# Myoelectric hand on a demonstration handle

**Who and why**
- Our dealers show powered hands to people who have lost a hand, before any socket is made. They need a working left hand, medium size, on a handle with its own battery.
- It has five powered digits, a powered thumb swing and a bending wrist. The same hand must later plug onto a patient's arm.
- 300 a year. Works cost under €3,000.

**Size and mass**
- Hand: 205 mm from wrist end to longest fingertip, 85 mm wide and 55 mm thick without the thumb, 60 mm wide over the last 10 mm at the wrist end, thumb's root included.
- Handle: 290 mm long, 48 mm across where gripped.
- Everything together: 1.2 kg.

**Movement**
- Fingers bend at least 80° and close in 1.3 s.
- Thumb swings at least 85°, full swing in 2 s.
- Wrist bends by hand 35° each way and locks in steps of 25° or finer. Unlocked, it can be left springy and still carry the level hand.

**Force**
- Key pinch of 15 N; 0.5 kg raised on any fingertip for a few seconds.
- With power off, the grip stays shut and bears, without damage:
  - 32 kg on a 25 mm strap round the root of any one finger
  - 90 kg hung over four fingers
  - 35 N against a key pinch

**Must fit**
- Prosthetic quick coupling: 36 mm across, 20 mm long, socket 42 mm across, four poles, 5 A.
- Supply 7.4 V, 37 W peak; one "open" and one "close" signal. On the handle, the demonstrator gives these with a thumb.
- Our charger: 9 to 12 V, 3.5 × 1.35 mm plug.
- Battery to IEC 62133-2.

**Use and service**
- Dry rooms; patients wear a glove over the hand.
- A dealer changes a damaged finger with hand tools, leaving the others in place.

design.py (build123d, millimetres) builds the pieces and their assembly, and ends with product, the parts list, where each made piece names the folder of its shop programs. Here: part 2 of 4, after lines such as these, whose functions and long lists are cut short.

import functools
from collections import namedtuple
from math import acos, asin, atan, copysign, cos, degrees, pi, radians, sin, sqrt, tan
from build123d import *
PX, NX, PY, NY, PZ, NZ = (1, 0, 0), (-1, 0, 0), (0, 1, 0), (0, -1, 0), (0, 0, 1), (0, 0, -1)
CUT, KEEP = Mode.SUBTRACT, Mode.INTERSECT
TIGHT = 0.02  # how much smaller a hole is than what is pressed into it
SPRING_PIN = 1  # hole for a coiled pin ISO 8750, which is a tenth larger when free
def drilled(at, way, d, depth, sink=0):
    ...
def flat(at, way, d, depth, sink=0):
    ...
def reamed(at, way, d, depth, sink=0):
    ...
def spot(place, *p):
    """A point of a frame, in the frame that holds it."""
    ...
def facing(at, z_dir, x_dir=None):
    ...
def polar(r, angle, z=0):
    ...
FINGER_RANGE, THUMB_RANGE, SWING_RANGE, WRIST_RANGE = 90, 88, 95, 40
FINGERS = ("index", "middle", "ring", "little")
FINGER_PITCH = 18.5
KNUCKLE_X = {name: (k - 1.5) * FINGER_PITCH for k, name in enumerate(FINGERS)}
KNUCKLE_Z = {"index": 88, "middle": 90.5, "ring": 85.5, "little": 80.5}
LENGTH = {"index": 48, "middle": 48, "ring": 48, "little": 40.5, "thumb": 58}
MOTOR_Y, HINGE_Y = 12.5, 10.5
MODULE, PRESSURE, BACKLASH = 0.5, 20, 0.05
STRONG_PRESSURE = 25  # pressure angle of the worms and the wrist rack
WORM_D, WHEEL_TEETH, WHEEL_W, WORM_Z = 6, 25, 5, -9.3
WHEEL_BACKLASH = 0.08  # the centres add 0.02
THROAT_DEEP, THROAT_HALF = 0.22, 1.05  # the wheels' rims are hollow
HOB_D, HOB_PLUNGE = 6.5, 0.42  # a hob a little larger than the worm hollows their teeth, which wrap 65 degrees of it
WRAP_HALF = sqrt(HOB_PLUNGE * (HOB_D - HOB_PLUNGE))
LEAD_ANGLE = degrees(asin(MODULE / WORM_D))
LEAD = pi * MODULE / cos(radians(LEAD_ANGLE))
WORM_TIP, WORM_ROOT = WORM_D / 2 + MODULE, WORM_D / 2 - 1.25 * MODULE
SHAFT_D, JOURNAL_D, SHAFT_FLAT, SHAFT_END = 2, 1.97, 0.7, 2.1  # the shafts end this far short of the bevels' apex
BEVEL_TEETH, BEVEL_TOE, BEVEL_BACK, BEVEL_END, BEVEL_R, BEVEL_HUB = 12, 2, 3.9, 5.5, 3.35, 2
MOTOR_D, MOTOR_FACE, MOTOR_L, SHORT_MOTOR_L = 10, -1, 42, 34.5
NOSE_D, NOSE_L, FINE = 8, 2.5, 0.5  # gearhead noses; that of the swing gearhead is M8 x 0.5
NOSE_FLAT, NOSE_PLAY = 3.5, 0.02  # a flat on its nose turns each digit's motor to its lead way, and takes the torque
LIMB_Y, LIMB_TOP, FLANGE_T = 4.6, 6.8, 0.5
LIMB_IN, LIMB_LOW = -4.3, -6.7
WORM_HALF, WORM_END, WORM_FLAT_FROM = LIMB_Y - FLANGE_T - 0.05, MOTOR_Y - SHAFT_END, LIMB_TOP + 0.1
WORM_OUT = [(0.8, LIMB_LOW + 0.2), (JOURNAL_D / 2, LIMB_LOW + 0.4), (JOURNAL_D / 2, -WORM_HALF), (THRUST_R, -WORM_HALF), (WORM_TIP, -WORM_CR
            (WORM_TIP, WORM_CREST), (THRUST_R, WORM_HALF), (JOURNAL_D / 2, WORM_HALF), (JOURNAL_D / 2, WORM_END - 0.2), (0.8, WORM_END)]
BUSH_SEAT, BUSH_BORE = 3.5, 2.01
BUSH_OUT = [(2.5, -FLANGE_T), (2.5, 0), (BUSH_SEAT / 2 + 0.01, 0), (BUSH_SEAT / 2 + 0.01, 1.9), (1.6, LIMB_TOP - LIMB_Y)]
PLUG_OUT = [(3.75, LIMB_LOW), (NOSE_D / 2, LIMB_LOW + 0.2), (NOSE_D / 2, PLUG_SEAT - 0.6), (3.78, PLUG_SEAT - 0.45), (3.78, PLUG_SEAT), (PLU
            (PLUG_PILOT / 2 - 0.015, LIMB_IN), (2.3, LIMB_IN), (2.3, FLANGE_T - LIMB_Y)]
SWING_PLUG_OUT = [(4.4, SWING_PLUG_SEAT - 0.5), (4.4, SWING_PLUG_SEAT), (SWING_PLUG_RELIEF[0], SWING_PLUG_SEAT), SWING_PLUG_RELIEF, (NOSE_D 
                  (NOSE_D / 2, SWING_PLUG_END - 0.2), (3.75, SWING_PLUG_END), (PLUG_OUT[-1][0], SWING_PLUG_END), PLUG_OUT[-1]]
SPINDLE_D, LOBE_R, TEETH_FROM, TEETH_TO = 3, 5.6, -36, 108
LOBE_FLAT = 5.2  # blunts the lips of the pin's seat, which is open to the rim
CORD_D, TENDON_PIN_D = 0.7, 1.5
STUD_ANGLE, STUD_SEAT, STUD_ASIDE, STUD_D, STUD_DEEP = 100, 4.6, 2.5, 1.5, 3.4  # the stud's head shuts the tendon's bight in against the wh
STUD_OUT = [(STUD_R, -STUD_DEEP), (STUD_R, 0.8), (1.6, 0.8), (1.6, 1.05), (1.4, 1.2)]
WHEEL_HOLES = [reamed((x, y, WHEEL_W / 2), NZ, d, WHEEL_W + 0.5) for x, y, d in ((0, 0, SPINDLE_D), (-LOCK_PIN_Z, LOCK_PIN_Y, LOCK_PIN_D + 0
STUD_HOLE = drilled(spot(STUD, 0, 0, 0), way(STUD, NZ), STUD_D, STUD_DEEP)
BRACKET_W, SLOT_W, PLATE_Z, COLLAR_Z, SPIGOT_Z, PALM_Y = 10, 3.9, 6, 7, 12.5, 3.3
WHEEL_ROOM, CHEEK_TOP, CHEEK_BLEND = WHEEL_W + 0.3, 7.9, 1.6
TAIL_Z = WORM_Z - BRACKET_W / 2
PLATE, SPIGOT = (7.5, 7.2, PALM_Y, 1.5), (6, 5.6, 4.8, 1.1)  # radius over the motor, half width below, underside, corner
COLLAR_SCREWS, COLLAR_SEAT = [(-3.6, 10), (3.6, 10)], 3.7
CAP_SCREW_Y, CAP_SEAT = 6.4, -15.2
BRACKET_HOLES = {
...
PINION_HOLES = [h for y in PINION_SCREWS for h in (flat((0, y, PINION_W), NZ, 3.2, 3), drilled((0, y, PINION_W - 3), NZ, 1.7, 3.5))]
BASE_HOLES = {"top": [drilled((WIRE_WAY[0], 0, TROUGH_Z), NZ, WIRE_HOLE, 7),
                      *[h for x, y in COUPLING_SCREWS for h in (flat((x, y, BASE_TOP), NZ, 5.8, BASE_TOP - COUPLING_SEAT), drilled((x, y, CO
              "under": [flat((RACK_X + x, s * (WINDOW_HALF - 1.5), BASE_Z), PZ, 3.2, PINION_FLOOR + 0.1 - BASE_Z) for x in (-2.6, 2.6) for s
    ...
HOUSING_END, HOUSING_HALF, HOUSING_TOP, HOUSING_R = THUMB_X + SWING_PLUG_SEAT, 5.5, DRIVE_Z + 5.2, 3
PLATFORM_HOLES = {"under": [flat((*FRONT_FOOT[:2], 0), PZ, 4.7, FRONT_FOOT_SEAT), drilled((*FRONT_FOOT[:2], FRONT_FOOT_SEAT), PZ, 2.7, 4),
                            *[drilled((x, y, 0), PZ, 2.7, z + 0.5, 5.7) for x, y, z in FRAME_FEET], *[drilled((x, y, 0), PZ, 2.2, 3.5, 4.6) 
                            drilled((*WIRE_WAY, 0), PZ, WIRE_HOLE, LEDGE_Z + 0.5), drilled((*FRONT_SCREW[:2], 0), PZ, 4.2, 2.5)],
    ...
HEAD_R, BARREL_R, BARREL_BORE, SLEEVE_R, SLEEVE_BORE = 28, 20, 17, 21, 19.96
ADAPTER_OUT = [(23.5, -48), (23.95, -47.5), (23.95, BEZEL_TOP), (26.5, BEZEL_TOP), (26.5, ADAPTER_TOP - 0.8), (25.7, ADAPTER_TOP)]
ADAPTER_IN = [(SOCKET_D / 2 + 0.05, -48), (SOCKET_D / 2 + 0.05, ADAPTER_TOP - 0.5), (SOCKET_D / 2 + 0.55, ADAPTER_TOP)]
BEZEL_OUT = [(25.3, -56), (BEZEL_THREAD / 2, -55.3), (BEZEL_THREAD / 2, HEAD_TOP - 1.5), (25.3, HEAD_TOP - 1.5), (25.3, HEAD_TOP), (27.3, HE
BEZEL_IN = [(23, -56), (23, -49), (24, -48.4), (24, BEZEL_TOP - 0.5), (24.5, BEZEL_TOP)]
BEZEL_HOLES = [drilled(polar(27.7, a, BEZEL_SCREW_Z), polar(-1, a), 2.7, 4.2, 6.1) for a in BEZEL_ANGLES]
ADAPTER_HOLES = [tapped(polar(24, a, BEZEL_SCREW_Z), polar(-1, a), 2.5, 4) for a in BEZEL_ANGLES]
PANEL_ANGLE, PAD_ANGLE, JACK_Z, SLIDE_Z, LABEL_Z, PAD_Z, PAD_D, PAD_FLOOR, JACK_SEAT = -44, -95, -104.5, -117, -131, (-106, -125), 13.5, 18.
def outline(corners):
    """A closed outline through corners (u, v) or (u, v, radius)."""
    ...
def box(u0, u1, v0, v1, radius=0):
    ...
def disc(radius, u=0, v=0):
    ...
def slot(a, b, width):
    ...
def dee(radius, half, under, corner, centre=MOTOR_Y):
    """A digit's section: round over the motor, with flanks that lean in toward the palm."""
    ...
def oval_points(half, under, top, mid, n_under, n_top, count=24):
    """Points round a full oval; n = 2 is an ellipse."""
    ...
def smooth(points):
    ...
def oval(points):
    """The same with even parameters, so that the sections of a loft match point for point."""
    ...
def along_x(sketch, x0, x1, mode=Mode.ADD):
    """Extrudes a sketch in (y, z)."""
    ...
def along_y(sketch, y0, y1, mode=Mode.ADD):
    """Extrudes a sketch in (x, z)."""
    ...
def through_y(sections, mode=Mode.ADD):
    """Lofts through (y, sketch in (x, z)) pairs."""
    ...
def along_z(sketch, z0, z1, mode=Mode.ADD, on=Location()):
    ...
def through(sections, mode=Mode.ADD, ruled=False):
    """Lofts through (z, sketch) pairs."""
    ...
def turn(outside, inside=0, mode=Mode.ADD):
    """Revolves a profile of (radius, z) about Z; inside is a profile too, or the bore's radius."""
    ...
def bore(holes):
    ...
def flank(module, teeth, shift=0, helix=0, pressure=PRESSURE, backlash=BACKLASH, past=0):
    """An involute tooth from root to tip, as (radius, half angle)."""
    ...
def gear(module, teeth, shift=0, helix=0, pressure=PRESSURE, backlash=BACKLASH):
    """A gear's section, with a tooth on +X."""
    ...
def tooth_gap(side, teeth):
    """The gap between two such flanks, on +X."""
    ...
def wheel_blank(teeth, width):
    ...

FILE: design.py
def worm_wheel(teeth, width, backlash=BACKLASH):
    """Right-hand teeth, hollowed by a hob that is fed straight in: the worm bears on a line across each."""
    def section(z, rise):
        side = flank(MODULE, teeth, rise / MODULE, LEAD_ANGLE, STRONG_PRESSURE, backlash, past=0.15 - max(rise - THROAT_DEEP, 0))
        return Pos(0, 0, z) * Rot(0, 0, degrees(2 * z * sin(radians(LEAD_ANGLE)) / (MODULE * teeth))) * tooth_gap(side, teeth)

    with BuildPart(mode=Mode.PRIVATE) as gap:
        loft([section(-WRAP_HALF, HOB_PLUNGE), section(0, 0), section(WRAP_HALF, HOB_PLUNGE)])
        for s in (-1, 1):
            loft([section(s * z, HOB_PLUNGE) for z in (WRAP_HALF, width / 2 + 0.1)])
    add(wheel_blank(teeth, width))
    add([Rot(0, 0, (k + 0.5) * 360 / teeth) * gap.part for k in range(teeth)], mode=CUT)


def worm_gap(radius):
    return LEAD / 2 + 2 * (radius - WORM_D / 2) * tan(radians(STRONG_PRESSURE))


def worm_thread():
    """A single right-hand start, with its groove on +X at z = 0."""
    out = WORM_TIP + 0.2
    groove = Plane.XZ * outline([(r, s * worm_gap(r) / 2) for r, s in ((WORM_ROOT, -1), (out, -1), (out, 1), (WORM_ROOT, 1))])
    one_turn = sweep(groove, Edge.make_helix(LEAD, LEAD, WORM_D / 2), is_frenet=True, mode=Mode.PRIVATE)
    for k in range(-3, 3):
        add(Pos(0, 0, k * LEAD) * one_turn, mode=CUT)


def flatted(radius, at):
    """A round with a flat on +X."""
    with BuildSketch() as sketch:
        Circle(radius)
        with Locations((at + radius, 0)):
            Rectangle(2 * radius, 2 * radius, mode=CUT)
    return sketch.sketch


def twin_flatted(radius, at):
    """A round with flats on +Y and -Y."""
    with BuildSketch() as sketch:
        Circle(radius)
        Rectangle(3 * radius, 2 * at, mode=KEEP)
    return sketch.sketch


def digit_sections(rows):
    ring = lambda p: p[18:] + p[:18]
    return [(z, oval(ring(oval_points(half, under, top, (under + top) / 2, n, n)))) for z, under, top, half, n in rows]


# ---- Digit module

def knuckle_fork(base):
    along_y(outline([(-POCKET_W / 2, 9), (-POCKET_W / 2, POCKET_END, 3.2), (POCKET_W / 2, POCKET_END, 3.2), (POCKET_W / 2, 9)]), POCKET_FLOOR, BLOCK_BACK, CUT)
    along_y(box(-SLOT_W / 2, SLOT_W / 2, -4.5, 8, 1.6), base, POCKET_FLOOR, CUT)  # window over the wheel
    bore([*SPINDLE_HOLES, LOCK_PIN_HOLE])


def make_knuckle_block():
    with BuildPart() as block:
        along_x(outline([(BLOCK_BACK, BLOCK_BASE), *BLOCK_NOSE, (BLOCK_FACE, -15.5), (BLOCK_STEP, -15.5), (BLOCK_STEP, BLOCK_BASE, 1)]), -BLOCK_W / 2, BLOCK_W / 2)
        along_z(box(-BLOCK_W / 2, BLOCK_W / 2, BLOCK_FACE, 10, BLOCK_EDGE), BLOCK_BASE, 6, KEEP)
        knuckle_fork(BLOCK_FACE)
        along_y(box(-KEY_W / 2 - 0.03, KEY_W / 2 + 0.03, KEY_END - 0.03, -13, 1.6), BLOCK_BACK - KEY_H - 0.2, BLOCK_BACK, CUT)
        bore(SEAT_HOLES + GREASE_HOLES)
    return block.part


def make_thumb_block():
    with BuildPart() as block:
        along_x(outline([(BLOCK_BACK, THUMB_BASE), (*BLOCK_NOSE[0][:2], 2.8), (-2, BLOCK_NOSE[0][1], 3), *THUMB_STOP, (THUMB_TOP, -11, 12), (THUMB_TOP, THUMB_BASE, 1.7)]), -BLOCK_W / 2, BLOCK_W / 2)
        knuckle_fork(THUMB_TOP)
        bore(sum(THUMB_BLOCK_HOLES.values(), []))
    return block.part


def tendon_lobe():
    """Cuts all but the wheel's working sector down to the lobe that the tendon winds on, which starts at the stud's seat."""
    past = TEETH_TO - STUD_ANGLE
    with BuildSketch() as lobe:
        add(Rot(0, 0, STUD_ANGLE) * flatted(LOBE_R, STUD_SEAT))
        fillet(lobe.vertices().sort_by(Axis.X)[0], 2.5)
        add(box(-LOBE_R, LOBE_R, -2 * LOBE_R, -LOBE_FLAT), mode=CUT)
    with BuildSketch() as waste:
        add(outline([(0, 0), *[polar(12, TEETH_TO + k * (360 + TEETH_FROM - TEETH_TO) / 4)[:2] for k in range(5)]]))
        add(lobe.sketch, mode=CUT)
        fillet(waste.vertices().sort_by_distance(polar(STUD_SEAT / cos(radians(past)), TEETH_TO))[0], 0.8)
    extrude(waste.sketch, WHEEL_W, both=True, mode=CUT)


def wheel_sector():
    """The worm wheel before its teeth are cut."""
    with BuildPart() as blank:
        add(wheel_blank(WHEEL_TEETH, WHEEL_W))
        tendon_lobe()
    return blank.part


def make_worm_wheel():
    with BuildPart() as wheel:
        worm_wheel(WHEEL_TEETH, WHEEL_W, WHEEL_BACKLASH)
        tendon_lobe()
        bore([*WHEEL_HOLES, STUD_HOLE])
    return wheel.part


def make_tendon_stud():
    with BuildPart() as stud:
        turn(STUD_OUT)
    return stud.part


def make_spindle():
    with BuildPart() as spindle:
        turn(SPINDLE_OUT)
        with BuildSketch(Plane.XY.offset(BLOCK_W / 2)):
            RegularPolygon(SPINDLE_KEY / 2, 6, major_radius=False)
        extrude(amount=-SPINDLE_HEAD, mode=CUT)
        bore([SPINDLE_PILOT])
    return spindle.part


def nose_section(play=0):
    return Rot(0, 0, -90) * flatted(NOSE_D / 2 + play, NOSE_FLAT + play)


def make_gear_bracket():
    """The worm lies in a bored block, whose wall ties its two bearings together and leads the thrust into both cheeks."""
    half = BRACKET_W / 2
    with BuildPart() as bracket:
        along_x(outline([(LIMB_LOW, TAIL_Z), (LIMB_LOW, -3.6), (-2.6, -2.2, 1.6), (-2.6, 2.6, 2.6), (1.6, 2.6, 1.6), (PALM_Y, PLATE_Z), (10, COLLAR_Z), (10, PLATE_Z), (CHEEK_TOP, PLATE_Z, CHEEK_BLEND),
                         (CHEEK_TOP, -2), (8.2, -2), (8.2, -7), (LIMB_TOP, -7), (LIMB_TOP, -11.6), (8.2, -11.6), (8.2, TAIL_Z)]), -half, half)
        along_y(slot((0, WORM_Z), (0, 20), BRACKET_W), LIMB_LOW, 9, KEEP)
        along_z(dee(half, half, LIMB_TOP, 0), MOTOR_FACE - NOSE_L, MOTOR_FACE)  # limb for the gearhead
        along_z(dee(*PLATE), PLATE_Z, COLLAR_Z)
        along_z(dee(*SPIGOT), COLLAR_Z, SPIGOT_Z)
        along_z(nose_section(NOSE_PLAY), -NOSE_L, 0, CUT, on=Pos(0, MOTOR_Y, MOTOR_FACE))
        along_y(box(-WHEEL_ROOM / 2, WHEEL_ROOM / 2, -6.6, 3, 1.6), LIMB_LOW, 7.2, CUT)  # room for the wheel, open to the worm and to the motor
        along_y(box(-WHEEL_ROOM / 2, WHEEL_ROOM / 2, WORM_Z, 0, 1.6), LIMB_LOW, LIMB_Y - FLANGE_T, CUT)
        along_y(box(-WHEEL_ROOM / 2, WHEEL_ROOM / 2, MOTOR_FACE, COLLAR_Z, 1.6), LIMB_LOW, 8, CUT)
        along_y(box(-SLOT_W / 2, SLOT_W / 2, 2, 20), 0, 8, CUT)  # way for the tendon
        along_z(box(0, 7, CHEEK_TOP, 10.4), COLLAR_Z, SPIGOT_Z, CUT)  # way for the motor leads
        along_z(slot((2, 9.15), (5, 9.15), 2.5), PLATE_Z - CHEEK_BLEND, COLLAR_Z, CUT)
        bore(sum(BRACKET_HOLES.values(), []))
    return bracket.part


def make_worm():
    with BuildPart() as worm:
        turn(WORM_OUT)
        worm_thread()
        along_z(box(SHAFT_FLAT, 2, -2, 2), WORM_FLAT_FROM, WORM_END, CUT)
    return worm.part


def make_worm_bush():
    with BuildPart() as bush:
        turn(BUSH_OUT, BUSH_BORE / 2)
    return bush.part


def spanner_holes(outside):
    return [drilled((0, y, outside[0][1]), PZ, 1.1, 1.2) for y in (-2.4, 2.4)]


def bearing_plug(outside):
    with BuildPart() as plug:
        turn(outside, BUSH_BORE / 2)
        bore(spanner_holes(outside))
    return plug.part


def make_worm_plug():
    return bearing_plug(PLUG_OUT)


def make_swing_plug():
    return bearing_plug(SWING_PLUG_OUT)


def bevel_blank():
    """The bevel gear without its bore; the pitch cone's apex is the origin."""
    cone = MODULE * BEVEL_TEETH / sqrt(2)
    virtual = BEVEL_TEETH * sqrt(2)
    side = [polar(r, 180 / virtual - a) for r, a in flank(MODULE, virtual, backlash=0.12, past=0.15)]
    with BuildSketch(Plane(origin=(0, 0, cone * sqrt(2)), x_dir=(1, 0, -1), z_dir=(1, 0, 1))) as gap:
        with BuildLine():
            other = [(u, -v) for u, v, _ in side]
            ThreePointArc(*side[1:])
            ThreePointArc(*other[1:])
            Polyline(side[1], side[0], other[0], other[1])
            Line(side[-1], other[-1])
        make_face()
    tip_slope = tan(pi / 4 + atan(MODULE / cone))
    with BuildPart() as bevel:
        turn([(BEVEL_TOE * tip_slope, BEVEL_TOE), (BEVEL_R - 0.02, BEVEL_R / tip_slope), (BEVEL_R, BEVEL_BACK), (BEVEL_HUB, BEVEL_BACK), (BEVEL_HUB - 0.03, BEVEL_END)])
        one_gap = loft([scale(gap.sketch, f, about=(0, 0, 0), mode=Mode.PRIVATE) for f in (0.5, 1.3)], mode=Mode.PRIVATE)
        add([Rot(0, 0, (k + 0.5) * 360 / BEVEL_TEETH) * one_gap for k in range(BEVEL_TEETH)], mode=CUT)
    return bevel.part


def make_bevel_gear():
    with BuildPart() as bevel:
        add(bevel_blank())
        along_z(flatted(SHAFT_D / 2 + 0.02, SHAFT_FLAT + 0.02), BEVEL_TOE, BEVEL_END, CUT)
    return bevel.part


def housing_holes(length):
    roller_pin = drilled((4.7, ROLLER_Y, length - ROLLER_BACK), NX, SPRING_PIN, 9.6)
    return [drilled((NOSE_HALF, HINGE_Y, length), NX, 2.1, 12.5), drilled((NOSE_HALF, HINGE_Y + HOOK_A[0], length + HOOK_A[1]), NX, SPRING_PIN, 12),
            *[roller_pin] * (length != LENGTH["thumb"])]


def housing_room(length):
    """The socket for the bracket's spigot, and the room for motor, leads and tendon."""
    end = length - 6.7
    grow = (end - COLLAR_END) * DRAFT * 0.55
    with BuildPart() as room:
        through([(COLLAR_Z, dee(6.16, 5.76, 4.68, 1)), (COLLAR_STEP, dee(6.08, 5.68, 4.75, 1))])
        through([(COLLAR_STEP, dee(5.1 + grow, 5 + grow, 5.6 - grow, 3.4)), (end, dee(5.1, 5, 5.6, 3.4))])
        through([(end, dee(4.2, 4.1, 8.8, 1.5)), (length - 1.6, dee(4.1, 4, 8.9, 1.5))])  # cores out the nose
        if length != LENGTH["thumb"]:
            for ramp in CORD_RAMPS:
                through([(z, box(z * DRAFT - RAMP_HALF, RAMP_HALF - z * DRAFT, y, HINGE_Y)) for z, y in ramp])
    return room.part


def housing_skin(length):
    """The housing before its room is cored out."""
    finger = length != LENGTH["thumb"]
    roller, lug = length - ROLLER_BACK, ROLLER_Y - (2.1 if finger else 0.6)  # the thumb has no roller, and its lugs are low
    finger_end = [(8.6, -0.04), (NOSE_R - 0.1, 0), (NOSE_R - 0.15, 1.5, 4), (3.7, 3.8, 4), (MOTOR_Y - HINGE_Y, NOSE_END), (NOSE_UNDER, NOSE_END - 0.15, 3)]
    thumb_end = [(8.6, NOSE_STOP - 0.1, 3.2), (4.4, NOSE_STOP), (MOTOR_Y - HINGE_Y, 5.3), (NOSE_UNDER, 5.15, 3)]
    nose = [(-10, -length), (10, -length), (10, -4), (8.6, -4), *(finger_end if finger else thumb_end), (NOSE_UNDER, -5.4), (-10, -5.55)]
    with BuildPart() as skin:
        through([(COLLAR_Z, dee(*PLATE)), (COLLAR_END, dee(*COLLAR)), (TUBE_FROM, dee(*TUBE))], ruled=True)
        along_z(dee(*TUBE), TUBE_FROM, length + 6)
        along_x(outline([(HINGE_Y + y, length + z, *r) for y, z, *r in nose]), -8, 8, KEEP)
        if finger:
            with BuildPart(mode=CUT):  # the back runs down to the hood of the tip
                along_z(box(-8, 8, MOTOR_Y, 21), length + NOSE_DOME[0][0], length + NOSE_DOME[-1][0])
                through(digit_sections([(length + z, MOTOR_Y - high, MOTOR_Y + high, NOSE_DOME[0][1], 2) for z, high in NOSE_DOME]), CUT)
        for s in (1, -1):
            along_z(outline([(s * NOSE_HALF, MOTOR_Y), (s * (NOSE_HALF - 8 * DRAFT), MOTOR_Y + 8), (s * 9, MOTOR_Y), (s * (NOSE_HALF - 10 * DRAFT), MOTOR_Y - 10)]), length - 6.5, length + 6, CUT)
        with BuildPart():  # lugs for the roller
            along_x(outline([(7.5, roller - 3), (lug, roller - 2, 1.9), (lug, roller + 1.9, 1.9), (7.5, roller + 2.2)]), -5, 5)
            along_z(outline([(-4.5, 2), (4.5, 2), (4.7, 8), (-4.7, 8)]), roller - 4, roller + 4, KEEP)
        loft([Plane.XZ.offset(-y) * box(-ROLLER_HALF - g, ROLLER_HALF + g, roller - 3 - g, length) for y, g in ((2, 0.25), (HINGE_Y + NOSE_UNDER, 0.15))], mode=CUT)
        loft([Plane.XZ.offset(-y) * box(-SPRING_SLOT - g, SPRING_SLOT + g, length + 0.2 - g, length + 7) for y, g in ((6, 0.12), (MOTOR_Y, 0), (20, 0.13))], ruled=True, mode=CUT)
        if finger:  # the tendon of a straight finger bends round the end of that slot
            fillet(skin.edges().sort_by_distance((0, HINGE_Y + NOSE_UNDER, length + 1))[0], CORD_EDGE)
        along_x(outline([(17.6, 10.9), (21, 10.8), (21, 12.2), (17.6, 12.1)]), -8, 8, CUT)  # slit across the back of the collar
        bore([h for x, z in COLLAR_SCREWS for h in (flat((x, PALM_Y, z), PY, 3.5, COLLAR_SEAT - PALM_Y), flat((x, COLLAR_SEAT, z), PY, 1.8, 1.5))])
    return skin.part


def housing(length):
    with BuildPart() as tube:
        add(housing_skin(length))
        add(housing_room(length), mode=CUT)
        bore(housing_holes(length))
    return tube.part


def make_finger_housing():
    return housing(LENGTH["index"])


def make_short_housing():
    return housing(LENGTH["little"])


def make_thumb_housing():
    return housing(LENGTH["thumb"])


def cap_dome(wall=0):
    """The cap's outside, or with its wall the room inside."""
    mouth, section = (dee(PLATE[0] - less, PLATE[1] - 0.1 - less, 0.5, 0) for less in (wall, wall + (PLATE_Z - CAP_BEND) * DRAFT))
    with BuildPart() as dome:
        through([(CAP_BEND, section), (PLATE_Z, mouth)])
        revolve(Pos(0, 0, CAP_BEND) * section, Axis((0, 0, CAP_BEND), NX), 88)
    return dome.part


CAP_HOLES = [flat((0, CAP_SCREW_Y, -18), PZ, 3.5, 18 + CAP_SEAT), flat((0, CAP_SCREW_Y, CAP_SEAT), PZ, 1.8, TAIL_Z - CAP_SEAT)]


def cap_window():
    """Open toward the knuckle block, and further on the side where the leads leave."""
    with BuildPart() as window:
        along_x(outline([(-20, -20), (3.2, -20), (5.3, PLATE_Z), (-20, PLATE_Z)]), -20, 20)
        through([(-20, box(4.3, 20, 0, 7)), (PLATE_Z, box(2.7, 20, 0, 8.5))])
    return window.part


def make_knuckle_cap():
    with BuildPart() as cap:
        add(cap_dome())
        with BuildPart(mode=CUT):
            add(cap_dome(CAP_WALL))
            along_z(box(-8, 8, 0, 20), -20, TAIL_Z, CUT)  # pad for the screw
        add(cap_window(), mode=CUT)
        bore(CAP_HOLES)
    return cap.part


def tang(rows, grow=0, beyond=0):
    with BuildPart() as plug:
        through([(z + beyond * (z > TANG_KNEE), box(-half - grow, half + grow, under - grow, top + grow, 1.8)) for z, half, under, top in rows], ruled=True)
    return plug.part


def tang_socket(rows):
    return tang(rows, 0.03, GATE_ROOM)


def core_holes(hook):
    return [reamed((CORE_HALF, 0, 0), NX, 2 - TIGHT, 16), drilled((7.2, *TENDON_PIN), NX, TENDON_PIN_D + 0.05, 14.4), drilled((4, *hook), NX, SPRING_PIN, 8.2),
            *[drilled((4, y, z), NX, 1.3, 8.2) for y, z in TIP_SCREWS]]


def core_skin(rows, plug, cheek=None):
    with BuildPart() as skin:
        through(digit_sections(rows))
        if cheek:
            along_x(outline(cheek), -8, 8, KEEP)
        add(tang(plug))
    return skin.part


def core_room(rest, hook, edge, radius):
    """The fork round the housing's nose, the recess for the tendon and the channel for the spring."""
    gap, stop = NOSE_HALF + 0.15, [spot(Rot(-rest, 0, 0), 0, y, edge + 0.03)[1:] for y in (10, 0)]
    with BuildPart() as room:
        with BuildSketch(Plane.YZ):
            add(outline([(-8, -7), (10, -7), *stop, (0, 4.4), (-4.2, 4.4), (-4.3, 7.4), (-8, 7.4)]))
            Circle(radius)
        extrude(amount=8, both=True)
        along_y(outline([(-gap - 15 * DRAFT, -7), (gap + 15 * DRAFT, -7), (gap, 8), (-gap, 8)]), -8, 10, KEEP)
        through([(0, box(-3.6, 3.6, -8, -0.9)), (8.1, box(-3.45, 3.45, -8, -1.05))])
        through([(0, box(-SPRING_SLOT - 0.2, SPRING_SLOT + 0.2, -2.9, 10)), (TANG_KNEE - 1.5, box(-SPRING_SLOT, SPRING_SLOT, -2.4, 9.5))])
        if hook[1] < TANG_KNEE:
            through([(TANG_KNEE - 1.5, box(-1.6, 1.6, -2.2, 2.2, 0.5)), (TANG[-1][0] - 1.4, box(-1.4, 1.4, -2, 0.7, 0.5))])
            fillet(room.edges().sort_by_distance((0, *TENDON_PIN))[0], CORD_EDGE)  # lets the tendon pass round its pin
        else:  # the channel runs on for the thumb's longer spring
            through([(TANG_KNEE - 1.5, box(-SPRING_SLOT, SPRING_SLOT, -2.4, 9.5)), (hook[1] + 2, box(0.08 - SPRING_SLOT, SPRING_SLOT - 0.08, -1.2, 9.3))])
    return room.part


def tip_core(skin, fork):
    with BuildPart() as core:
        add(skin)
        add(core_room(**fork), mode=CUT)
        bore(core_holes(fork["hook"]))
    return core.part


def make_tip_core():
    return tip_core(core_skin(CORE_ROWS, TANG), FORK)


def make_thumb_core():
    return tip_core(core_skin(THUMB_CORE_ROWS, THUMB_TANG, THUMB_CHEEK), THUMB_FORK)


def cover_skin(lofts, nail, pad=None):
    with BuildPart() as skin:
        for rows in lofts:
            through(digit_sections(rows))
        if pad:
            y, z, lean, edge = pad
            flat_of_pad = Plane(Pos(0, y, z) * Rot(lean, 0, 0))
            split(bisect_by=flat_of_pad, keep=Keep.BOTTOM)
            fillet(skin.faces().filter_by(flat_of_pad).edges(), edge)
        along_x(outline(nail), -6, 6, CUT)
        bore([h for y, z in TIP_SCREWS for h in (flat((8, y, z), NX, 3.3, 8 - TIP_SCREW_SEAT), flat((TIP_SCREW_SEAT, y, z), NX, 1.8, 2))])
    return skin.part


def tip_cover(skin, socket):
    with BuildPart() as cover:
        add(skin)
        add(tang_socket(socket), mode=CUT)
    return cover.part


def make_tip_cover():
    return tip_cover(cover_skin(TIP_ROWS, TIP_NAIL, TIP_PAD), TANG)

def make_short_tip_cover():
    return tip_cover(cover_skin(SHORT_ROWS, SHORT_NAIL, SHORT_PAD), TANG)


def make_index_tip_cover():
    return tip_cover(cover_skin(INDEX_ROWS, INDEX_NAIL, INDEX_PAD), TANG)


def make_thumb_tip():
    return tip_cover(cover_skin(THUMB_ROWS, THUMB_NAIL), THUMB_TANG)


def make_roller():
    with BuildPart() as roller:
        turn(ROLLER_OUT, ROLLER_BORE / 2)
    return roller.part


def pin_profile(d, length):
    return [(0.4 * d, 0), (d / 2, 0.1 * d), (d / 2, length - 0.1 * d), (0.4 * d, length)]


def pin(d, length):
    with BuildPart() as rod:
        turn(pin_profile(d, length))
    return rod.part


def make_hinge_pin():
    """Its far end is knurled, and bites into one cheek of the tip."""
    return pin(*HINGE_PIN)


def coil(spring):
    """The room that a spring takes; its wire and hooks are left to the coiler"""
    return ring(spring["outer"] - 2 * spring["wire"], spring["outer"], spring["fitted_length"])


def ring(inner, outer, length):
    with BuildPart() as tube:
        turn([(outer / 2, 0), (outer / 2, length)], inner / 2)
    return tube.part


def make_return_spring():
    return coil(RETURN_SPRING)


def make_thumb_spring():
    return coil(THUMB_SPRING)


# ---- Chassis and thumb swing

def skin_points(row, wall=0):
    _, half, palm, back, n_palm, n_back = row
    return oval_points(half - wall, palm + wall, back - wall, 0, n_palm, n_back)


def platform_outline():
    """The skin's first section, with a lobe under the thumb."""
    points = skin_points(SKIN_ROWS[0])
    return smooth([*points[:9], (-20.3, 14.2), (-26.2, 8.5), (-30, -3), (-30.7, -10.5), (-28.3, -16.8), (-23.3, -21.2), (-15.5, -23.8), (-7, -24.8), *points[18:]])


def make_platform():
    inside, front, boss = smooth(skin_points(SKIN_ROWS[0], SKIN + 0.2)), DRIVE_Y - HOUSING_HALF, spot(AXIS, 0, 0, BUSH_TOP - 2)[:2]
    with BuildPart() as platform:
        along_z(platform_outline(), 0, LEDGE_Z)
        along_z(outline([(PALM_EDGE - 1.6, -30), (PALM_EDGE - 1.6, -24.6), (PALM_EDGE, -24), (PALM_EDGE, front), (-8.7, front), (-8.7, 8.5), (-40, 8.5), (-40, 30), (30, 30), (30, -30)]), RIM_Z, LEDGE_Z, CUT)
        along_z(inside, RIM_Z, FLOOR_Z)  # locates the covers
        with BuildPart():  # thick floor between the frame's front foot and the wrist
            along_z(inside, FLOOR_Z, LEDGE_Z)
            along_z(box(HEAD_FACE, CASE_X - 0.5, -30, front, 1), FLOOR_Z, LEDGE_Z, KEEP)
        along_z(slot(boss, (THUMB_X, front), 2 * BOSS_R), LEDGE_Z, 10)  # boss round the swing bush
        along_x(Pos(DRIVE_Y, 0) * outline([(-HOUSING_HALF, RIM_Z), (HOUSING_HALF, RIM_Z), (HOUSING_HALF, HOUSING_TOP, HOUSING_R), (-HOUSING_HALF, HOUSING_TOP, HOUSING_R)]), HOUSING_END, HEAD_FACE)  # worm housing
        along_z(box(-40, HOUSING_END, DRIVE_Y - 7, 20, 1.6), FLOOR_Z, LEDGE_Z, CUT)  # way in for the plug
        along_z(disc(10), BUSH_TOP - 0.3, 10, CUT, on=AXIS)  # room for the swing wheel
        bore(sum(PLATFORM_HOLES.values(), []))
        bore([drilled((*h.at[:2], FLOOR_Z + 1), NZ, h.d, 3, h.sink + 2) for h in PLATFORM_HOLES["top"]])  # the countersinks run out in the walls
    return platform.part


def make_palm_frame():
    head = [(FRAME_FRONT, BAR_Z[1]), (BLOCK_BACK, BAR_Z[1]), (BLOCK_BACK, BAR_Z[0]), (FRAME_BACK, BAR_Z[0])]
    with BuildPart() as frame:
        along_x(outline([(-22, LEDGE_Z), (-22, 12), (-18.3, 27), (-18.3, 33), (FRAME_FRONT, BROW_Z), *head, (FRAME_BACK, 20), (BOARD_Y, 20), (BOARD_Y, 11.8, 3.3), (17, 9.5), (17, FLOOR_Z),
                         (9.2, FLOOR_Z), (9.2, 25, 4), (-10, 25, 5), (-16.3, 11, 5), (-16.3, LEDGE_Z)]), *RIB_X)
        along_x(outline([(-9.5, 30, 3.3), (5.5, 30, 3.3), (5.5, 36, 3.3), (-3, 43, 3.3), (-9.5, 36, 3.3)]), *RIB_X, CUT)
        along_x(outline([(-2, FLOOR_Z), (-2, 34), (FRAME_FRONT, BAR_Z[0]), *head, (FRAME_BACK, 30), (4, 16), (4, FLOOR_Z)]), RIB_X[1], POST_X[1])
        along_y(box(RIB_X[1], POST_X[0], -5, BAR_Z[0], 3.3), -10, 20, CUT)  # leaves the post and the cross bar
        along_y(box(RIB_X[1], POST_X[0], BAR_Z[0] - 5, BAR_Z[0]), BLOCK_BACK, 20, CUT)
        along_z(box(RIB_X[1], BACK_FOOT_X, FRAME_BACK + 0.2, 17), FLOOR_Z, 8)
        along_z(outline([(RIB_X[0], FRAME_FRONT), (RIB_X[0], BLOCK_BACK), (-11, BLOCK_BACK), (-14, 4.5), (-21.5, 4.5, 4), (-21.5, FRAME_FRONT, 1)]), *FLANGE_Z)
        for x, z in BOARD_SCREWS:
            along_y(box(*(RIB_X if x < RIB_X[1] else POST_X), z - 2.5, z + 2.5), FRAME_BACK, BOARD_Y)
        bore(sum(FRAME_HOLES.values(), []))
    return frame.part


def make_knuckle_plate():
    horns = [(KNUCKLE_X[f] + s * (7.6 if f == edge else 7), KNUCKLE_Z[f] + HORN_TOP) for f in FINGERS for s, edge in ((-1, "index"), (1, "little"))]
    lower = [(34.3, 60), (32.5, 55), (28.5, PLATE_FOOT, 2), (-3, PLATE_FOOT, 1), (-5, 54.8, 3.3), (-28, 54.8, 2), (horns[0][0], 65, 2)]
    spine = [(KNUCKLE_X[f], KNUCKLE_Z[f] + SPINE_TOP) for f in FINGERS]
    with BuildPart() as plate:
        along_y(outline(horns + lower), BLOCK_BACK, SPINE_BACK)
        along_y(outline([(-40, spine[0][1]), *spine, (40, spine[-1][1]), (40, 90), (-40, 90)]), PLATE_BACK, SPINE_BACK, CUT)
        along_y(box(-22.2, -7, 50, 63.6, 1.6), BLOCK_BACK, FLANGE_ROOM, CUT)  # room for the frame's flange and the sensor's leads
        for f in FINGERS:
            x, z = KNUCKLE_X[f], KNUCKLE_Z[f]
            along_y(box(x - KEY_W / 2, x + KEY_W / 2, z + KEY_END, z + HORN_TOP, 1.6), BLOCK_BACK - KEY_H, BLOCK_BACK)
            along_y(disc(SEAT_R, x, z + CAP_BEND - MOTOR_Y), 0, SPINE_BACK, CUT)
        bore(PLATE_HOLES)
    return plate.part


def make_lead_clamp():
    with BuildPart() as bar:
        along_y(box(LEAD_X["index"] - 2.2, LEAD_X["little"] + 2.2, LEAD_Z - 2.2, LEAD_Z + 2.2, 1), SPINE_BACK, SPINE_BACK + 3)
        along_y(disc(2, SENSOR_PADS[0], SENSOR_WAY_Z), SPINE_BACK, SPINE_BACK + 3, CUT)
        for x in LEAD_X.values():
            along_z(slot((x, 0), (x, SPINE_BACK + LEAD_GRIP / 2 - 0.1), LEAD_GRIP), LEAD_Z - 3, LEAD_Z + 3, CUT)
        bore([flat((x, SPINE_BACK, LEAD_Z), PY, 2.3, 3) for x in LEAD_SCREWS])
    return bar.part


def carrier_blank():
    """The carrier before its socket is broached."""
    with BuildPart() as carrier:
        along_y(outline([(-4.5, CARRIER_FOOT), (4.5, CARRIER_FOOT), (4.5, 15.5, 3.3), (CARRIER_BACK, 21, 3), (CARRIER_BACK, ARM_TO, 1), (-4.5, ARM_TO), (-4.5, ARM_FROM), (PAD_X, ARM_FROM, 1.6),
                         (PAD_X, 21.5, 3.3), (-4.5, 10.5, 1)]), -BLOCK_W / 2, BLOCK_W / 2)
        along_x(outline([(s * y, z, r) for s in (1, -1) for y, z, r in [(NECK_W / 2, 0, 0), (NECK_W / 2, 24.5, 3.3), (BLOCK_W / 2, 28, 0), (BLOCK_W / 2, 50, 0)][::s]]), -5, 9, KEEP)
        with BuildSketch(Plane.XY.offset(CARRIER_FOOT)):  # round foot, which turns beside the swing motor
            add(box(0, 6, -6, 6))
            Circle(4.5, mode=CUT)
        extrude(amount=FOOT_H, mode=CUT)
        along_y(outline([(CLAMP_END, CARRIER_FOOT, 1), (0, CARRIER_FOOT), (0, SPIGOT_TOP), (CLAMP_END, SPIGOT_TOP, 1)]), -NECK_W / 2, NECK_W / 2)  # lugs for the clamp screw
        along_z(slot((-9, 0), (-1, 0), SLIT_W), CARRIER_FOOT, SLIT_TOP, CUT)
        with BuildSketch(Plane.XY.offset(ARM_FROM - 2)):  # round end of the arm
            add(box(-6, PAD_X, -9, 9))
            add(outline([(PAD_X, BLOCK_W / 2), (-4.2, 3.5, 3.5), (-4.2, -3.5, 3.5), (PAD_X, -BLOCK_W / 2)]), mode=CUT)
        extrude(amount=7, mode=CUT)
        bore(sum(CARRIER_HOLES.values(), []))
    return carrier.part


def make_thumb_carrier():
    with BuildPart() as carrier:
        add(carrier_blank())
        along_z(twin_flatted(*SPIGOT_SOCKET), CARRIER_FOOT, SOCKET_TOP, CUT)
    return carrier.part


def make_thumb_guard():
    with BuildPart() as guard:
        with BuildSketch():
            add(outline(GUARD_OUTLINE))
            with Locations(*GUARD_HOLES):
                Circle(GUARD_HOLE_D / 2, mode=CUT)
        extrude(amount=GUARD_T)
        bore(GUARD_SCREW_HOLES)
    return guard.part


def make_spigot():
    with BuildPart() as spigot:
        turn(SPIGOT_OUT)
        for s in (1, -1):
            along_z(box(-4, 4, *sorted((s * SPIGOT_FLAT, s * 4))), SPIGOT_COLLAR[1], SPIGOT_TOP, CUT)
    return spigot.part


def make_pivot_pin():
    with BuildPart() as pivot:
        turn(PIVOT_PIN_OUT)
    return pivot.part


def make_swing_wheel():
    with BuildPart() as wheel:
        worm_wheel(SWING_TEETH, SWING_W)
        along_z(disc(SWING_HUB_R), SWING_W / 2, CARRIER_FOOT)
        along_z(twin_flatted(*SPIGOT_SOCKET), -SWING_W, CARRIER_FOOT, CUT)
        bore([COLLAR_RECESS])
    return wheel.part


def make_swing_worm():
    with BuildPart() as worm:
        turn(SWING_WORM_OUT)
        worm_thread()
        along_z(twin_flatted(SHAFT_D / 2 + TANG_PLAY, TANG_FLAT + TANG_PLAY), TANG_SOCKET, WORM_HUB_END, CUT)
        bore([SWING_WORM_PILOT])
    return worm.part


def make_swing_worm_bush():
    with BuildPart() as bush:
        turn(HUB_BUSH_OUT, HUB_BORE / 2)
    return bush.part


def make_transfer_case():
    with BuildPart() as case:
        along_x(outline(CASE_OUTLINE), CASE_X, LID_X)
        along_x(slot((DRIVE_Y, DRIVE_Z), (DRIVE_Y, IDLER_Z), 8.4), CASE_X + CASE_WALL, LID_X, CUT)
        along_x(slot((DRIVE_Y, IDLER_Z), (DRIVE_Y, SWING_MOTOR_Z), 6.2), CASE_X + CASE_WALL, LID_X, CUT)
        bore(sum(CASE_HOLES.values(), []))
    return case.part


def make_transfer_lid():
    with BuildPart() as lid:
        along_z(outline(CASE_OUTLINE), 0, LID_T)
        bore(LID_HOLES)
    return lid.part


def spur(teeth, shift):
    with BuildPart() as wheel:
        along_z(gear(SPUR_MODULE, teeth, shift), 0, SPUR_W)
        along_z(flatted(SHAFT_D / 2 + SPUR_PLAY, SPUR_FLAT + SPUR_PLAY), 0, SPUR_W, CUT)
    return wheel.part


def make_idler_shaft():
    with BuildPart() as shaft:
        turn(IDLER_OUT)
        for ends in ((0, IDLER_GEARS[0][1]), (IDLER_GEARS[1][0], IDLER_OUT[-1][1])):
            along_z(box(SPUR_FLAT, 2, -2, 2), *ends, CUT)
    return shaft.part


def make_idler_bush():
    with BuildPart() as bush:
        turn(IDLER_BUSH_OUT, IDLER_JOURNAL / 2)
    return bush.part


def make_transfer_pinion():
    return spur(PINION_TEETH, SPUR_SHIFT)


def make_transfer_gear():
    return spur(GEAR_TEETH, -SPUR_SHIFT)


def board(corners, screws, d, thickness):
    with BuildPart() as laminate:
        with BuildSketch():
            add(outline(corners))
            with Locations(*screws):
                Circle(d / 2, mode=CUT)
        extrude(amount=thickness)
    return laminate.part


def make_main_board():
    """Seen from the back of the hand: its x is the hand's -X."""
    return board([(-x, z, r) for x, z, r in BOARD_OUTLINE][::-1], [(-x, z) for x, z in BOARD_SCREWS], 2.2, BOARD_T)


def make_sensor_board():
    return board(SENSOR_OUTLINE, SENSOR_SCREWS, 1.8, SENSOR_T)


# ---- Covers

@functools.cache
def palm_skin(wall=0):
    from_thumb = lambda p: p[13:] + p[:13]
    with BuildPart() as skin:
        sections = [(row[0], oval(from_thumb(skin_points(row, wall)))) for row in SKIN_ROWS]
        through([(RIM_Z, sections[0][1]), sections[0]], ruled=True)  # a straight cuff, with a crease where the flare begins
        through(sections)
    return skin.part


def hood_ends(beyond):
    """Keeps what lies before a stepped line across the knuckles, which leans for the mould."""
    ends = [(KNUCKLE_X[f] + s * (FINGER_PITCH / 2 + 3 * (f == edge)), KNUCKLE_Z[f] + beyond) for f in FINGERS for s, edge in ((-1, "index"), (1, "little"))]
    extrude(Plane.XZ * outline([(ends[0][0], -20), *ends, (ends[-1][0], -20)]), 30, dir=(0, 1, -DRAFT), mode=KEEP)


def hood(f, rows):
    through([(KNUCKLE_Z[f] + z, Pos(KNUCKLE_X[f], 0) * dee(r, r + (HOOD_Y - 1) * DRAFT, 1, 0, HOOD_Y)) for z, r in rows])


def cuff_edge(reach):
    """Draft on the edge that stands on the platform's rim."""
    along_x(outline([(SEAM_Y, RIM_Z), (SEAM_Y + reach, RIM_Z + 0.6 * DRAFT * abs(reach)), (SEAM_Y + reach, 0), (SEAM_Y, 0)]), -45, 45, CUT)


def back_form():
    """The back cover before it is hollowed."""
    with BuildPart() as form:
        add(palm_skin())
        hood_ends(HOOD_END - 4)
        for f in FINGERS:
            with BuildPart():
                hood(f, HOOD_ROWS)
                split(bisect_by=Plane((0, 0, KNUCKLE_Z[f] + HOOD_END), z_dir=(0, SHUT_OFF, 1)), keep=Keep.BOTTOM)
        along_z(box(-45, 45, -10, SEAM_Y), 0, 110, CUT)
        along_x(outline(THUMB_OPENING), -45, -10, CUT)
        cuff_edge(25)
        for x, z, seat, foot in cover_bosses():
            for radius, low, high in ((2.6, seat, 30), (1.35, foot, seat)):
                through_y([(y, disc(radius + (y - low) * DRAFT, x, z)) for y in (low, high)], CUT)
    return form.part


def cover_bosses():
    return [(x, z, seat, SPINE_BACK if z > 20 else 17) for x, z, seat in COVER_SCREWS]


def back_room():
    with BuildPart() as room:
        add(palm_skin(SKIN))
        hood_ends(HOOD_END - 4 - SKIN)
        for f in FINGERS:  # room for each knuckle to roll in
            hood(f, HOOD_INSIDE)
        for x, z, _, foot in cover_bosses():
            through_y([(foot + rise, disc(min(COVER_BOSS_R, z - FLOOR_Z - 0.15) + rise * DRAFT, x, z)) for rise in (0, 15)], CUT)
        add(dividers(), mode=CUT)
    return room.part


def dividers():
    """Ribs between the knuckles, which reach on between their blocks."""
    with BuildPart() as ribs:
        for a, b in zip(FINGERS, FINGERS[1:]):
            x, (low, high) = (KNUCKLE_X[a] + KNUCKLE_X[b]) / 2, sorted((KNUCKLE_Z[a], KNUCKLE_Z[b]))
            through_y([(y, box(x - DIVIDER_HALF - g, x + DIVIDER_HALF + g, high + HORN_TOP + 0.6 - g, low + HOOD_END - 0.4 + g)) for y, g in ((-1, 0), (23, 0.28))])
    return ribs.part


def make_back_cover():
    with BuildPart() as cover:
        add(back_form())
        add(back_room(), mode=CUT)
        with BuildPart():
            add(dividers())
            along_z(box(-45, 45, -10, SEAM_Y), 0, 110, KEEP)
    return cover.part


def across_switch(corners, half, mode):
    """Extrudes a section across the hand's switch, in (along it, outward)."""
    extrude(HAND_SWITCH * (Plane.XZ * outline(corners)), half, both=True, mode=mode)


def palm_room():
    gap, z = (FINGER_PITCH - BLOCK_W) / 2 - 0.3, PALM_SCREW[1]
    long, wide = (side / 2 + 0.05 for side in SWITCH_BODY[:2])
    with BuildPart() as room:
        add(palm_skin(SKIN))
        along_z(Pos(PALM_EDGE, SKIN_ROWS[0][2] + SKIN) * outline([(0, -0.7), (1.5, 0.5), (0, 0.5)]), RIM_Z, LEDGE_Z + 0.3)  # clears the platform's round corner
        along_y(box(PALM_EDGE + 0.3, 4.5, z - 3, z + 3), -30, -18.3, CUT)
        across_switch([(-11.5, 3), (-6.5, SWITCH_BOSS), (7.6, SWITCH_BOSS), (7.6, 3)], 5, CUT)
        across_switch([(-long, SWITCH_FLOOR), (-long, SWITCH_BOSS), (long, SWITCH_BOSS)], wide, Mode.ADD)  # each half of the mould makes one end of the window
        for tongue in (0, FINGER_PITCH):  # a rib behind each tongue
            with BuildPart(mode=CUT):
                along_x(outline([(-20.5, 30), (FRAME_FRONT - 0.3, BROW_Z), (FRAME_FRONT - 0.3, TONGUE_END[tongue] - 0.5), (-20.5, TONGUE_END[tongue] - 0.3)]), tongue - gap, tongue + gap)
                along_z(Pos(tongue, 0) * mirrored([(1.1, -21), (0.9, -5)]), 0, 80, KEEP)
        add(palm_tabs(), mode=CUT)
    return room.part


def palm_tabs():
    with BuildPart() as tabs:
        for (x0, z0), (x1, z1) in PALM_TABS:
            for out, top in ((0, SEAM_Y + 2.5), (1, SEAM_Y - 0.1)):
                through_y([(y, outline([(x0 - 1.1 - g, z0 - g / 2), (x0 + out, z0 - g / 2), (x1 + out, z1 + g / 2), (x1 - 1.1 - g, z1 + g / 2)]))
                           for y in (-12, top) for g in [1.5 * DRAFT * (SEAM_Y + 2.5 - y)]])
    return tabs.part


def past_palm_edge():
    """What lies beyond the palm cover's edge under the little finger, which leans for the mould."""
    z = KNUCKLE_Z["little"] + BLOCK_BASE - 0.3
    with BuildPart() as past:
        along_x(outline([(SEAM_Y, z), (SEAM_Y, 110), (SEAM_Y - 30, 110), (SEAM_Y - 30, z - 30 * SHUT_OFF)]), 1.5 * FINGER_PITCH - BLOCK_W / 2 - 0.3, 45)
    return past.part


def palm_form():
    """The palm cover before it is hollowed."""
    base = {f: KNUCKLE_Z[f] + BLOCK_BASE - 0.3 for f in FINGERS}
    gap = (FINGER_PITCH - BLOCK_W) / 2 - 0.3
    x, z, seat = PALM_SCREW
    long, wide = (side / 2 + 0.05 for side in SWITCH_BODY[:2])
    edge = [(PALM_EDGE + 0.2, 0), (PALM_EDGE + 0.2, 37), (-gap, 44), (-gap, TONGUE_END[0]), (gap, TONGUE_END[0]), (gap, base["ring"]), (FINGER_PITCH - gap, base["ring"]),
            *[(FINGER_PITCH + s * gap, TONGUE_END[FINGER_PITCH]) for s in (-1, 1)], (FINGER_PITCH + gap, base["little"]), (45, base["little"]), (45, 0)]
    with BuildPart() as form:
        add(palm_skin())
        extrude(Plane.XZ.offset(0.1 - SEAM_Y) * outline(edge), 35, dir=(0, -1, -DRAFT), mode=KEEP)
        add(past_palm_edge(), mode=CUT)
        cuff_edge(-30)
        across_switch([(-9.8, 3), (-6.5, SWITCH_FLOOR), (6.5, SWITCH_FLOOR), (6.5, 3)], 3.8, CUT)
        across_switch([(-long, SWITCH_FLOOR), (long, SWITCH_BOSS), (long, SWITCH_FLOOR)], wide, CUT)
        bore([flat((x, -30, z), PY, 5.6, 30 + seat), flat((x, seat, z), PY, 2.8, -18.3 - seat)])
    return form.part


def make_palm_cover():
    with BuildPart() as cover:
        add(palm_form())
        add(palm_room(), mode=CUT)
        with BuildPart():
            add(palm_tabs())
            along_z(box(0, 45, SEAM_Y - 0.1, 10), 0, 60, KEEP)
    return cover.part


def mirrored(half):
    """The outline of which these corners are the right half."""
    return outline([*half, *[(-u, *rest) for u, *rest in half[::-1]]])


def shroud_form():
    """A bell with two flat cheeks, which flare into its round rim."""
    x = spot(THUMB_SEAT, 0, *SHROUD_SCREW)[0]
    flare = [(SHROUD_SKIRT, -3, 0), (SHROUD_SKIRT, 4, 0), (SHROUD_HALF, 6.4, 5), (SHROUD_HALF, 50, 0)]
    with BuildPart() as form:
        turn(SHROUD_BELL)
        loft([Plane.YZ.offset(x + u) * mirrored([(half + u * DRAFT, z + u * FLARE_RISE, r) for half, z, r in flare]) for u in (-18, 10)], mode=KEEP)
        along_y(outline([(u, SHROUD_RIM[0] - u * SHUT_OFF) for u in (-25, 10)] + [(u, SHROUD_TOP + u * SHUT_OFF) for u in (10, -25)]), -15, 15, KEEP)
    return form.part


def shroud_slot(reach):
    """The room between the cheeks, from their screws to the front or to the rear."""
    x, _, z = spot(THUMB_SEAT, 0, *SHROUD_SCREW)
    with BuildPart() as room:
        loft([Plane.YZ.offset(x + u) * box(-SHROUD_GAP - g, SHROUD_GAP + g, SHROUD_RIM[1] - g, 52, 1.2) for u, g in ((0, 0), (reach, abs(reach) * DRAFT))])
        for s in (1, -1):
            along_y(disc(2.4, x, z + 0.3), *sorted((s * BLOCK_W / 2, s * 14)), CUT)
    return room.part


def shroud_hollow():
    """The room for the wheel cover and, on one side, for the worm housing."""
    r, top = WHEEL_COVER_R + 0.4, WHEEL_COVER_TOP + 1
    with BuildPart() as room:
        along_z(disc(r), -20, 10)
        along_y(outline([(u, top + (u + r) * SHUT_OFF) for u in (-15, 15)] + [(15, 12), (-15, 12)]), -15, 15, CUT)
        loft([Plane.YZ.offset(u) * box(5.8 - g, 40, -20, 6.3 + g, 2) for u, g in ((-10.3, 0), (9.7, 20 * SHUT_OFF))])
    return room.part


def shroud_rear():
    return outline([(SHROUD_EDGE[0][0], -20), *SHROUD_EDGE, (SHROUD_EDGE[-1][0], 70), (30, 70), (30, -20)])


def shroud_holes():
    x, _, z = spot(THUMB_SEAT, 0, *SHROUD_SCREW)
    return [drilled((x, s * (SHROUD_HALF + 0.1), z), (0, -s, 0), 2.2, 4, 4.8) for s in (1, -1)]


def make_thumb_shroud():
    with BuildPart() as shroud:
        add(shroud_form())
        for room in (shroud_slot(-20), shroud_slot(12), shroud_hollow()):
            add(room, mode=CUT)
        along_y(shroud_rear(), -15, 15, CUT)
        bore(shroud_holes())
    return shroud.part


def make_wheel_cover():
    with BuildPart() as cover:
        along_z(disc(WHEEL_COVER_R), -8, WHEEL_COVER_TOP, on=AXIS)
        fillet(cover.edges().filter_by(GeomType.CIRCLE).sort_by(Axis.Z)[-1], 1)
        along_z(slot(WHEEL_COVER_SCREW[:2], spot(AXIS, 0, 0, 0)[:2], 4), LEDGE_Z, LEDGE_Z + TAB_T)
        bore([flat(WHEEL_COVER_SCREW, PZ, 1.8, TAB_T)])
        along_z(disc(10.2), -8, 2.2, CUT, on=AXIS)
        along_z(disc(SWING_HUB_R + 0.5), 0, 5, CUT, on=AXIS)
        along_z(box(-40, 0, -30, 10), -5, LEDGE_Z, CUT)
        along_z(box(-40, 0, DRIVE_Y - 5.7, 10), 0, 20, CUT)
    return cover.part

# ---- Wrist

def base_plan():
    with BuildSketch() as plan:
        Circle(BASE_R)
        Rectangle(3 * BASE_R, 2 * BASE_FLAT, mode=KEEP)
        with GridLocations(*polar(2 * (BASE_R + FLUTE_R - FLUTE_DEEP), FLUTE_ANGLE)[:2], 2, 2):
            Circle(FLUTE_R, mode=CUT)
        fillet(plan.vertices().filter_by(lambda v: abs(v.Y) > 1), BASE_EDGE + 0.5)
    return plan.sketch


def ear_outline():
    apex = WRIST_Z - WRIST_Z / cos(radians(WRIST_RANGE)) - 0.05
    knee = apex - EAR_STOP * tan(radians(WRIST_RANGE))
    side, foot = 2 * BASE_FLAT - EAR_STOP, 2 * EAR_FOOT - knee
    return outline([(-side, foot), (-side, BASE_Z), (side, BASE_Z), (side, foot), (EAR_STOP, knee, 30), (0, apex, EAR_R), (-EAR_STOP, knee, 30)])


def make_wrist_base():
    half, end, reach = BOLT_W / 2, BOLT_X[1] + BOLT_TRAVEL + 0.1, RACK_HALF + RACK_TRAVEL + 0.1 - RACK_CORNER
    with BuildPart() as base:
        along_z(base_plan(), BASE_Z, 0)
        along_x(ear_outline(), -30, 30, KEEP)
        fillet(base.edges().filter_by(lambda edge: edge.bounding_box().min.Z > BASE_Z + 1), BASE_EDGE)
        along_z(box(-EAR_X, EAR_X, -30, 30), BASE_TOP, 1, CUT)
        along_z(box(-EAR_X, EAR_X, -PINION_ROOM, PINION_ROOM, 3.75), PINION_FLOOR, BASE_TOP, CUT)
        along_z(box(-EAR_X, 5.2, -9, 9, 3.25), TROUGH_Z, BASE_TOP, CUT)
        along_z(box(-EAR_X, 6.5 - EAR_X, -12, 12, 3.2), SECTOR_FLOOR, BASE_TOP, CUT)
        along_z(box(-EAR_X, end, -half, half), GUIDE_FLOOR, TROUGH_Z, CUT)  # guide for the bolt, with its corners run out
        for s in (-1, 1):
            along_z(disc(2, end, s * (half - 2)), GUIDE_FLOOR, TROUGH_Z, CUT)
        along_x(box(-half, half, GUIDE_FLOOR, BLADE_TOP + 0.2, 1.6), -BASE_R, -EAR_X, CUT)
        along_x(box(-half, half, GUIDE_FLOOR, BUTTON_TOP, 1.6), -BASE_R, BOLT_STOP, CUT)
        along_z(slot((RACK_X, -reach), (RACK_X, reach), RACK_W), GUIDE_FLOOR, BASE_TOP, CUT)  # guide for the rack, and window for its spring
        along_z(box(RACK_X - 3.25, RACK_X + 3.25, -WINDOW_HALF, WINDOW_HALF, 3.2), GUIDE_FLOOR, BASE_TOP, CUT)
        along_z(disc(COUPLING_D / 2 + 0.05), BASE_Z, COUPLING_TOP, CUT)
        bore(sum(BASE_HOLES.values(), []))
    return base.part


def make_wrist_pin():
    with BuildPart() as pivot:
        turn(WRIST_PIN_OUT)
        with BuildSketch(Plane.XY.offset(PIN_SEAT)):
            RegularPolygon(PIN_KEY / 2, 6, major_radius=False)
        extrude(amount=BASE_R - PIN_SEAT, mode=CUT)
        bore([WRIST_PIN_PILOT])
    return pivot.part


def make_wrist_support():
    with BuildPart() as support:
        along_x(outline([(SUPPORT_HALF, 0), (SUPPORT_R, -7), (SUPPORT_R, WRIST_Z - SUPPORT_R, 7.9), (-SUPPORT_R, WRIST_Z - SUPPORT_R, 7.9), (-SUPPORT_R, -7), (-SUPPORT_HALF, 0)]), *SUPPORT_X)
        with BuildSketch(Plane.YZ.offset(SUPPORT_X[0])):  # sector with the five lock notches
            with Locations((0, WRIST_Z)):
                Circle(SECTOR_R)
            add(outline([(0, WRIST_Z + 2), (14, WRIST_Z - 10.5), (0, WRIST_Z - 30), (-14, WRIST_Z - 10.5)]), mode=KEEP)
            with Locations((0, WRIST_Z)):
                with PolarLocations(SECTOR_R, 5, -90 - WRIST_RANGE, 5 * NOTCH_STEP):
                    RectangleRounded(2 * (NOTCH_DEEP + 0.8), NOTCH_W, 0.8, mode=CUT)
        extrude(amount=SECTOR_W, dir=PX)
        along_y(box(*FORK_X, -30, -6), -12, 12, CUT)  # the wires bend in this gap
        along_z(box(*FORK_X, WIRE_WAY[1] - 1.9, 1.5, 2), -7, 0, CUT)
        bore(sum(SUPPORT_HOLES.values(), []))
    return support.part


def make_wrist_pinion():
    with BuildPart() as pinion:
        along_z(gear(WRIST_MODULE, WRIST_TEETH, pressure=STRONG_PRESSURE), 0, PINION_W)
        Hole(PIVOT_BORE / 2)
        bore(PINION_HOLES)
    return pinion.part


def rack_blank():
    """A bridge that stands over the centring spring, so that either way of the wrist squeezes it."""
    half = RACK_W / 2 - 2 * SLIDE_PLAY
    with BuildPart() as blank:
        along_z(box(-half, half, -RACK_HALF, RACK_HALF, RACK_CORNER), GUIDE_FLOOR + SLIDE_PLAY, RACK_PITCH_Z + WRIST_MODULE)
        along_x(box(-WINDOW_HALF, WINDOW_HALF, BASE_Z, 2 * RACK_SPRING_Z - GUIDE_FLOOR), -half, half, CUT)
    return blank.part


def make_wrist_rack():
    pitch, lean = pi * WRIST_MODULE, tan(radians(STRONG_PRESSURE))
    gap = [(s * (pitch / 4 + BACKLASH / 2 + h * lean), RACK_PITCH_Z + h) for h, s in ((-1.25 * WRIST_MODULE, -1), (WRIST_MODULE, -1), (WRIST_MODULE, 1), (-1.25 * WRIST_MODULE, 1))]
    with BuildPart() as rack:
        add(rack_blank())
        for k in range(-RACK_GAPS, RACK_GAPS + 1):
            along_x(Pos(k * pitch, 0) * outline(gap), -RACK_W, RACK_W, CUT)
    return rack.part


def lock_bolt(stock):
    """With stock on the faces that are ground after hardening; the chamfers are milled to size."""
    half, blade, cut = BOLT_W / 2 - SLIDE_PLAY + stock, NOTCH_W / 2 - BLADE_PLAY + stock, BOLT_CHAMFER + 2 * stock
    home, pressed = STOP_SCREW[0] + STOP_DOG[0] / 2, STOP_SCREW[0] - STOP_DOG[0] / 2 - BOLT_TRAVEL - 0.2
    hook, floor = LATCH[0] - BOLT_TRAVEL, LATCH[1] - LATCH_STROKE - 0.7
    with BuildPart() as bolt:
        with BuildSketch(Plane.YZ.offset(BOLT_X[0])) as section:
            add(box(-half, half, GUIDE_FLOOR + SLIDE_PLAY - stock, BUTTON_TOP - SLIDE_PLAY + stock))
            chamfer(section.vertices(), cut)
        extrude(amount=BOLT_X[1] - BOLT_X[0], dir=PX)
        along_z(box(BUTTON_BACK, 0, -BOLT_W, BOLT_W), SECTOR_FLOOR, 0, CUT)
        along_z(outline([(BLADE_NOSE, -blade, 0.5), (BOLT_X[1], -blade), (BOLT_X[1], blade), (BLADE_NOSE, blade, 0.5)]), SECTOR_FLOOR, BLADE_TOP)
        along_z(box(pressed, home, STOP_SCREW[1] - 0.85, BOLT_W, 0.85), BASE_Z, LATCH_TOP, CUT)  # for the stop screw
        along_z(box(hook - 1.4, hook + 1.35, floor, BOLT_W, 0.85), BASE_Z, LATCH_TOP, CUT)  # for the latch pin, with a hook behind its head
        along_z(slot((hook, floor + 0.85), (hook + 1.15, floor + 0.85), 1.7), BASE_Z, LATCH_TOP, CUT)
        bore(BOLT_HOLES)
    return bolt.part


def make_lock_bolt():
    return lock_bolt(0)


def make_latch_pin():
    with BuildPart() as latch:
        turn(LATCH_OUT)
    return latch.part


def make_latch_spring():
    return coil(LATCH_SPRING)


def make_wire_bush():
    with BuildPart() as bush:
        turn(WIRE_BUSH_OUT, WIRE_BUSH_BORE / 2)
    return bush.part


def make_centring_spring():
    return coil(CENTRING_SPRING)


def make_lock_spring():
    return coil(LOCK_SPRING)


# ---- Handle

def on_barrel(angle, z, radius):
    """A frame on the handle's side: Z outward, X along the handle."""
    return facing(polar(radius, angle, z), polar(1, angle), PZ)


def slide_slot(long, wide, corner):
    along_z(box(-long / 2, long / 2, -wide / 2, wide / 2, corner), -6, 1, CUT, on=on_barrel(PANEL_ANGLE, SLIDE_Z, SLEEVE_R))


def make_adapter():
    with BuildPart() as adapter:
        turn(ADAPTER_OUT, ADAPTER_IN)
        bore(ADAPTER_HOLES)
    return adapter.part


def make_bezel():
    with BuildPart() as bezel:
        turn(BEZEL_OUT, BEZEL_IN)
        bore(BEZEL_HOLES)
    return bezel.part
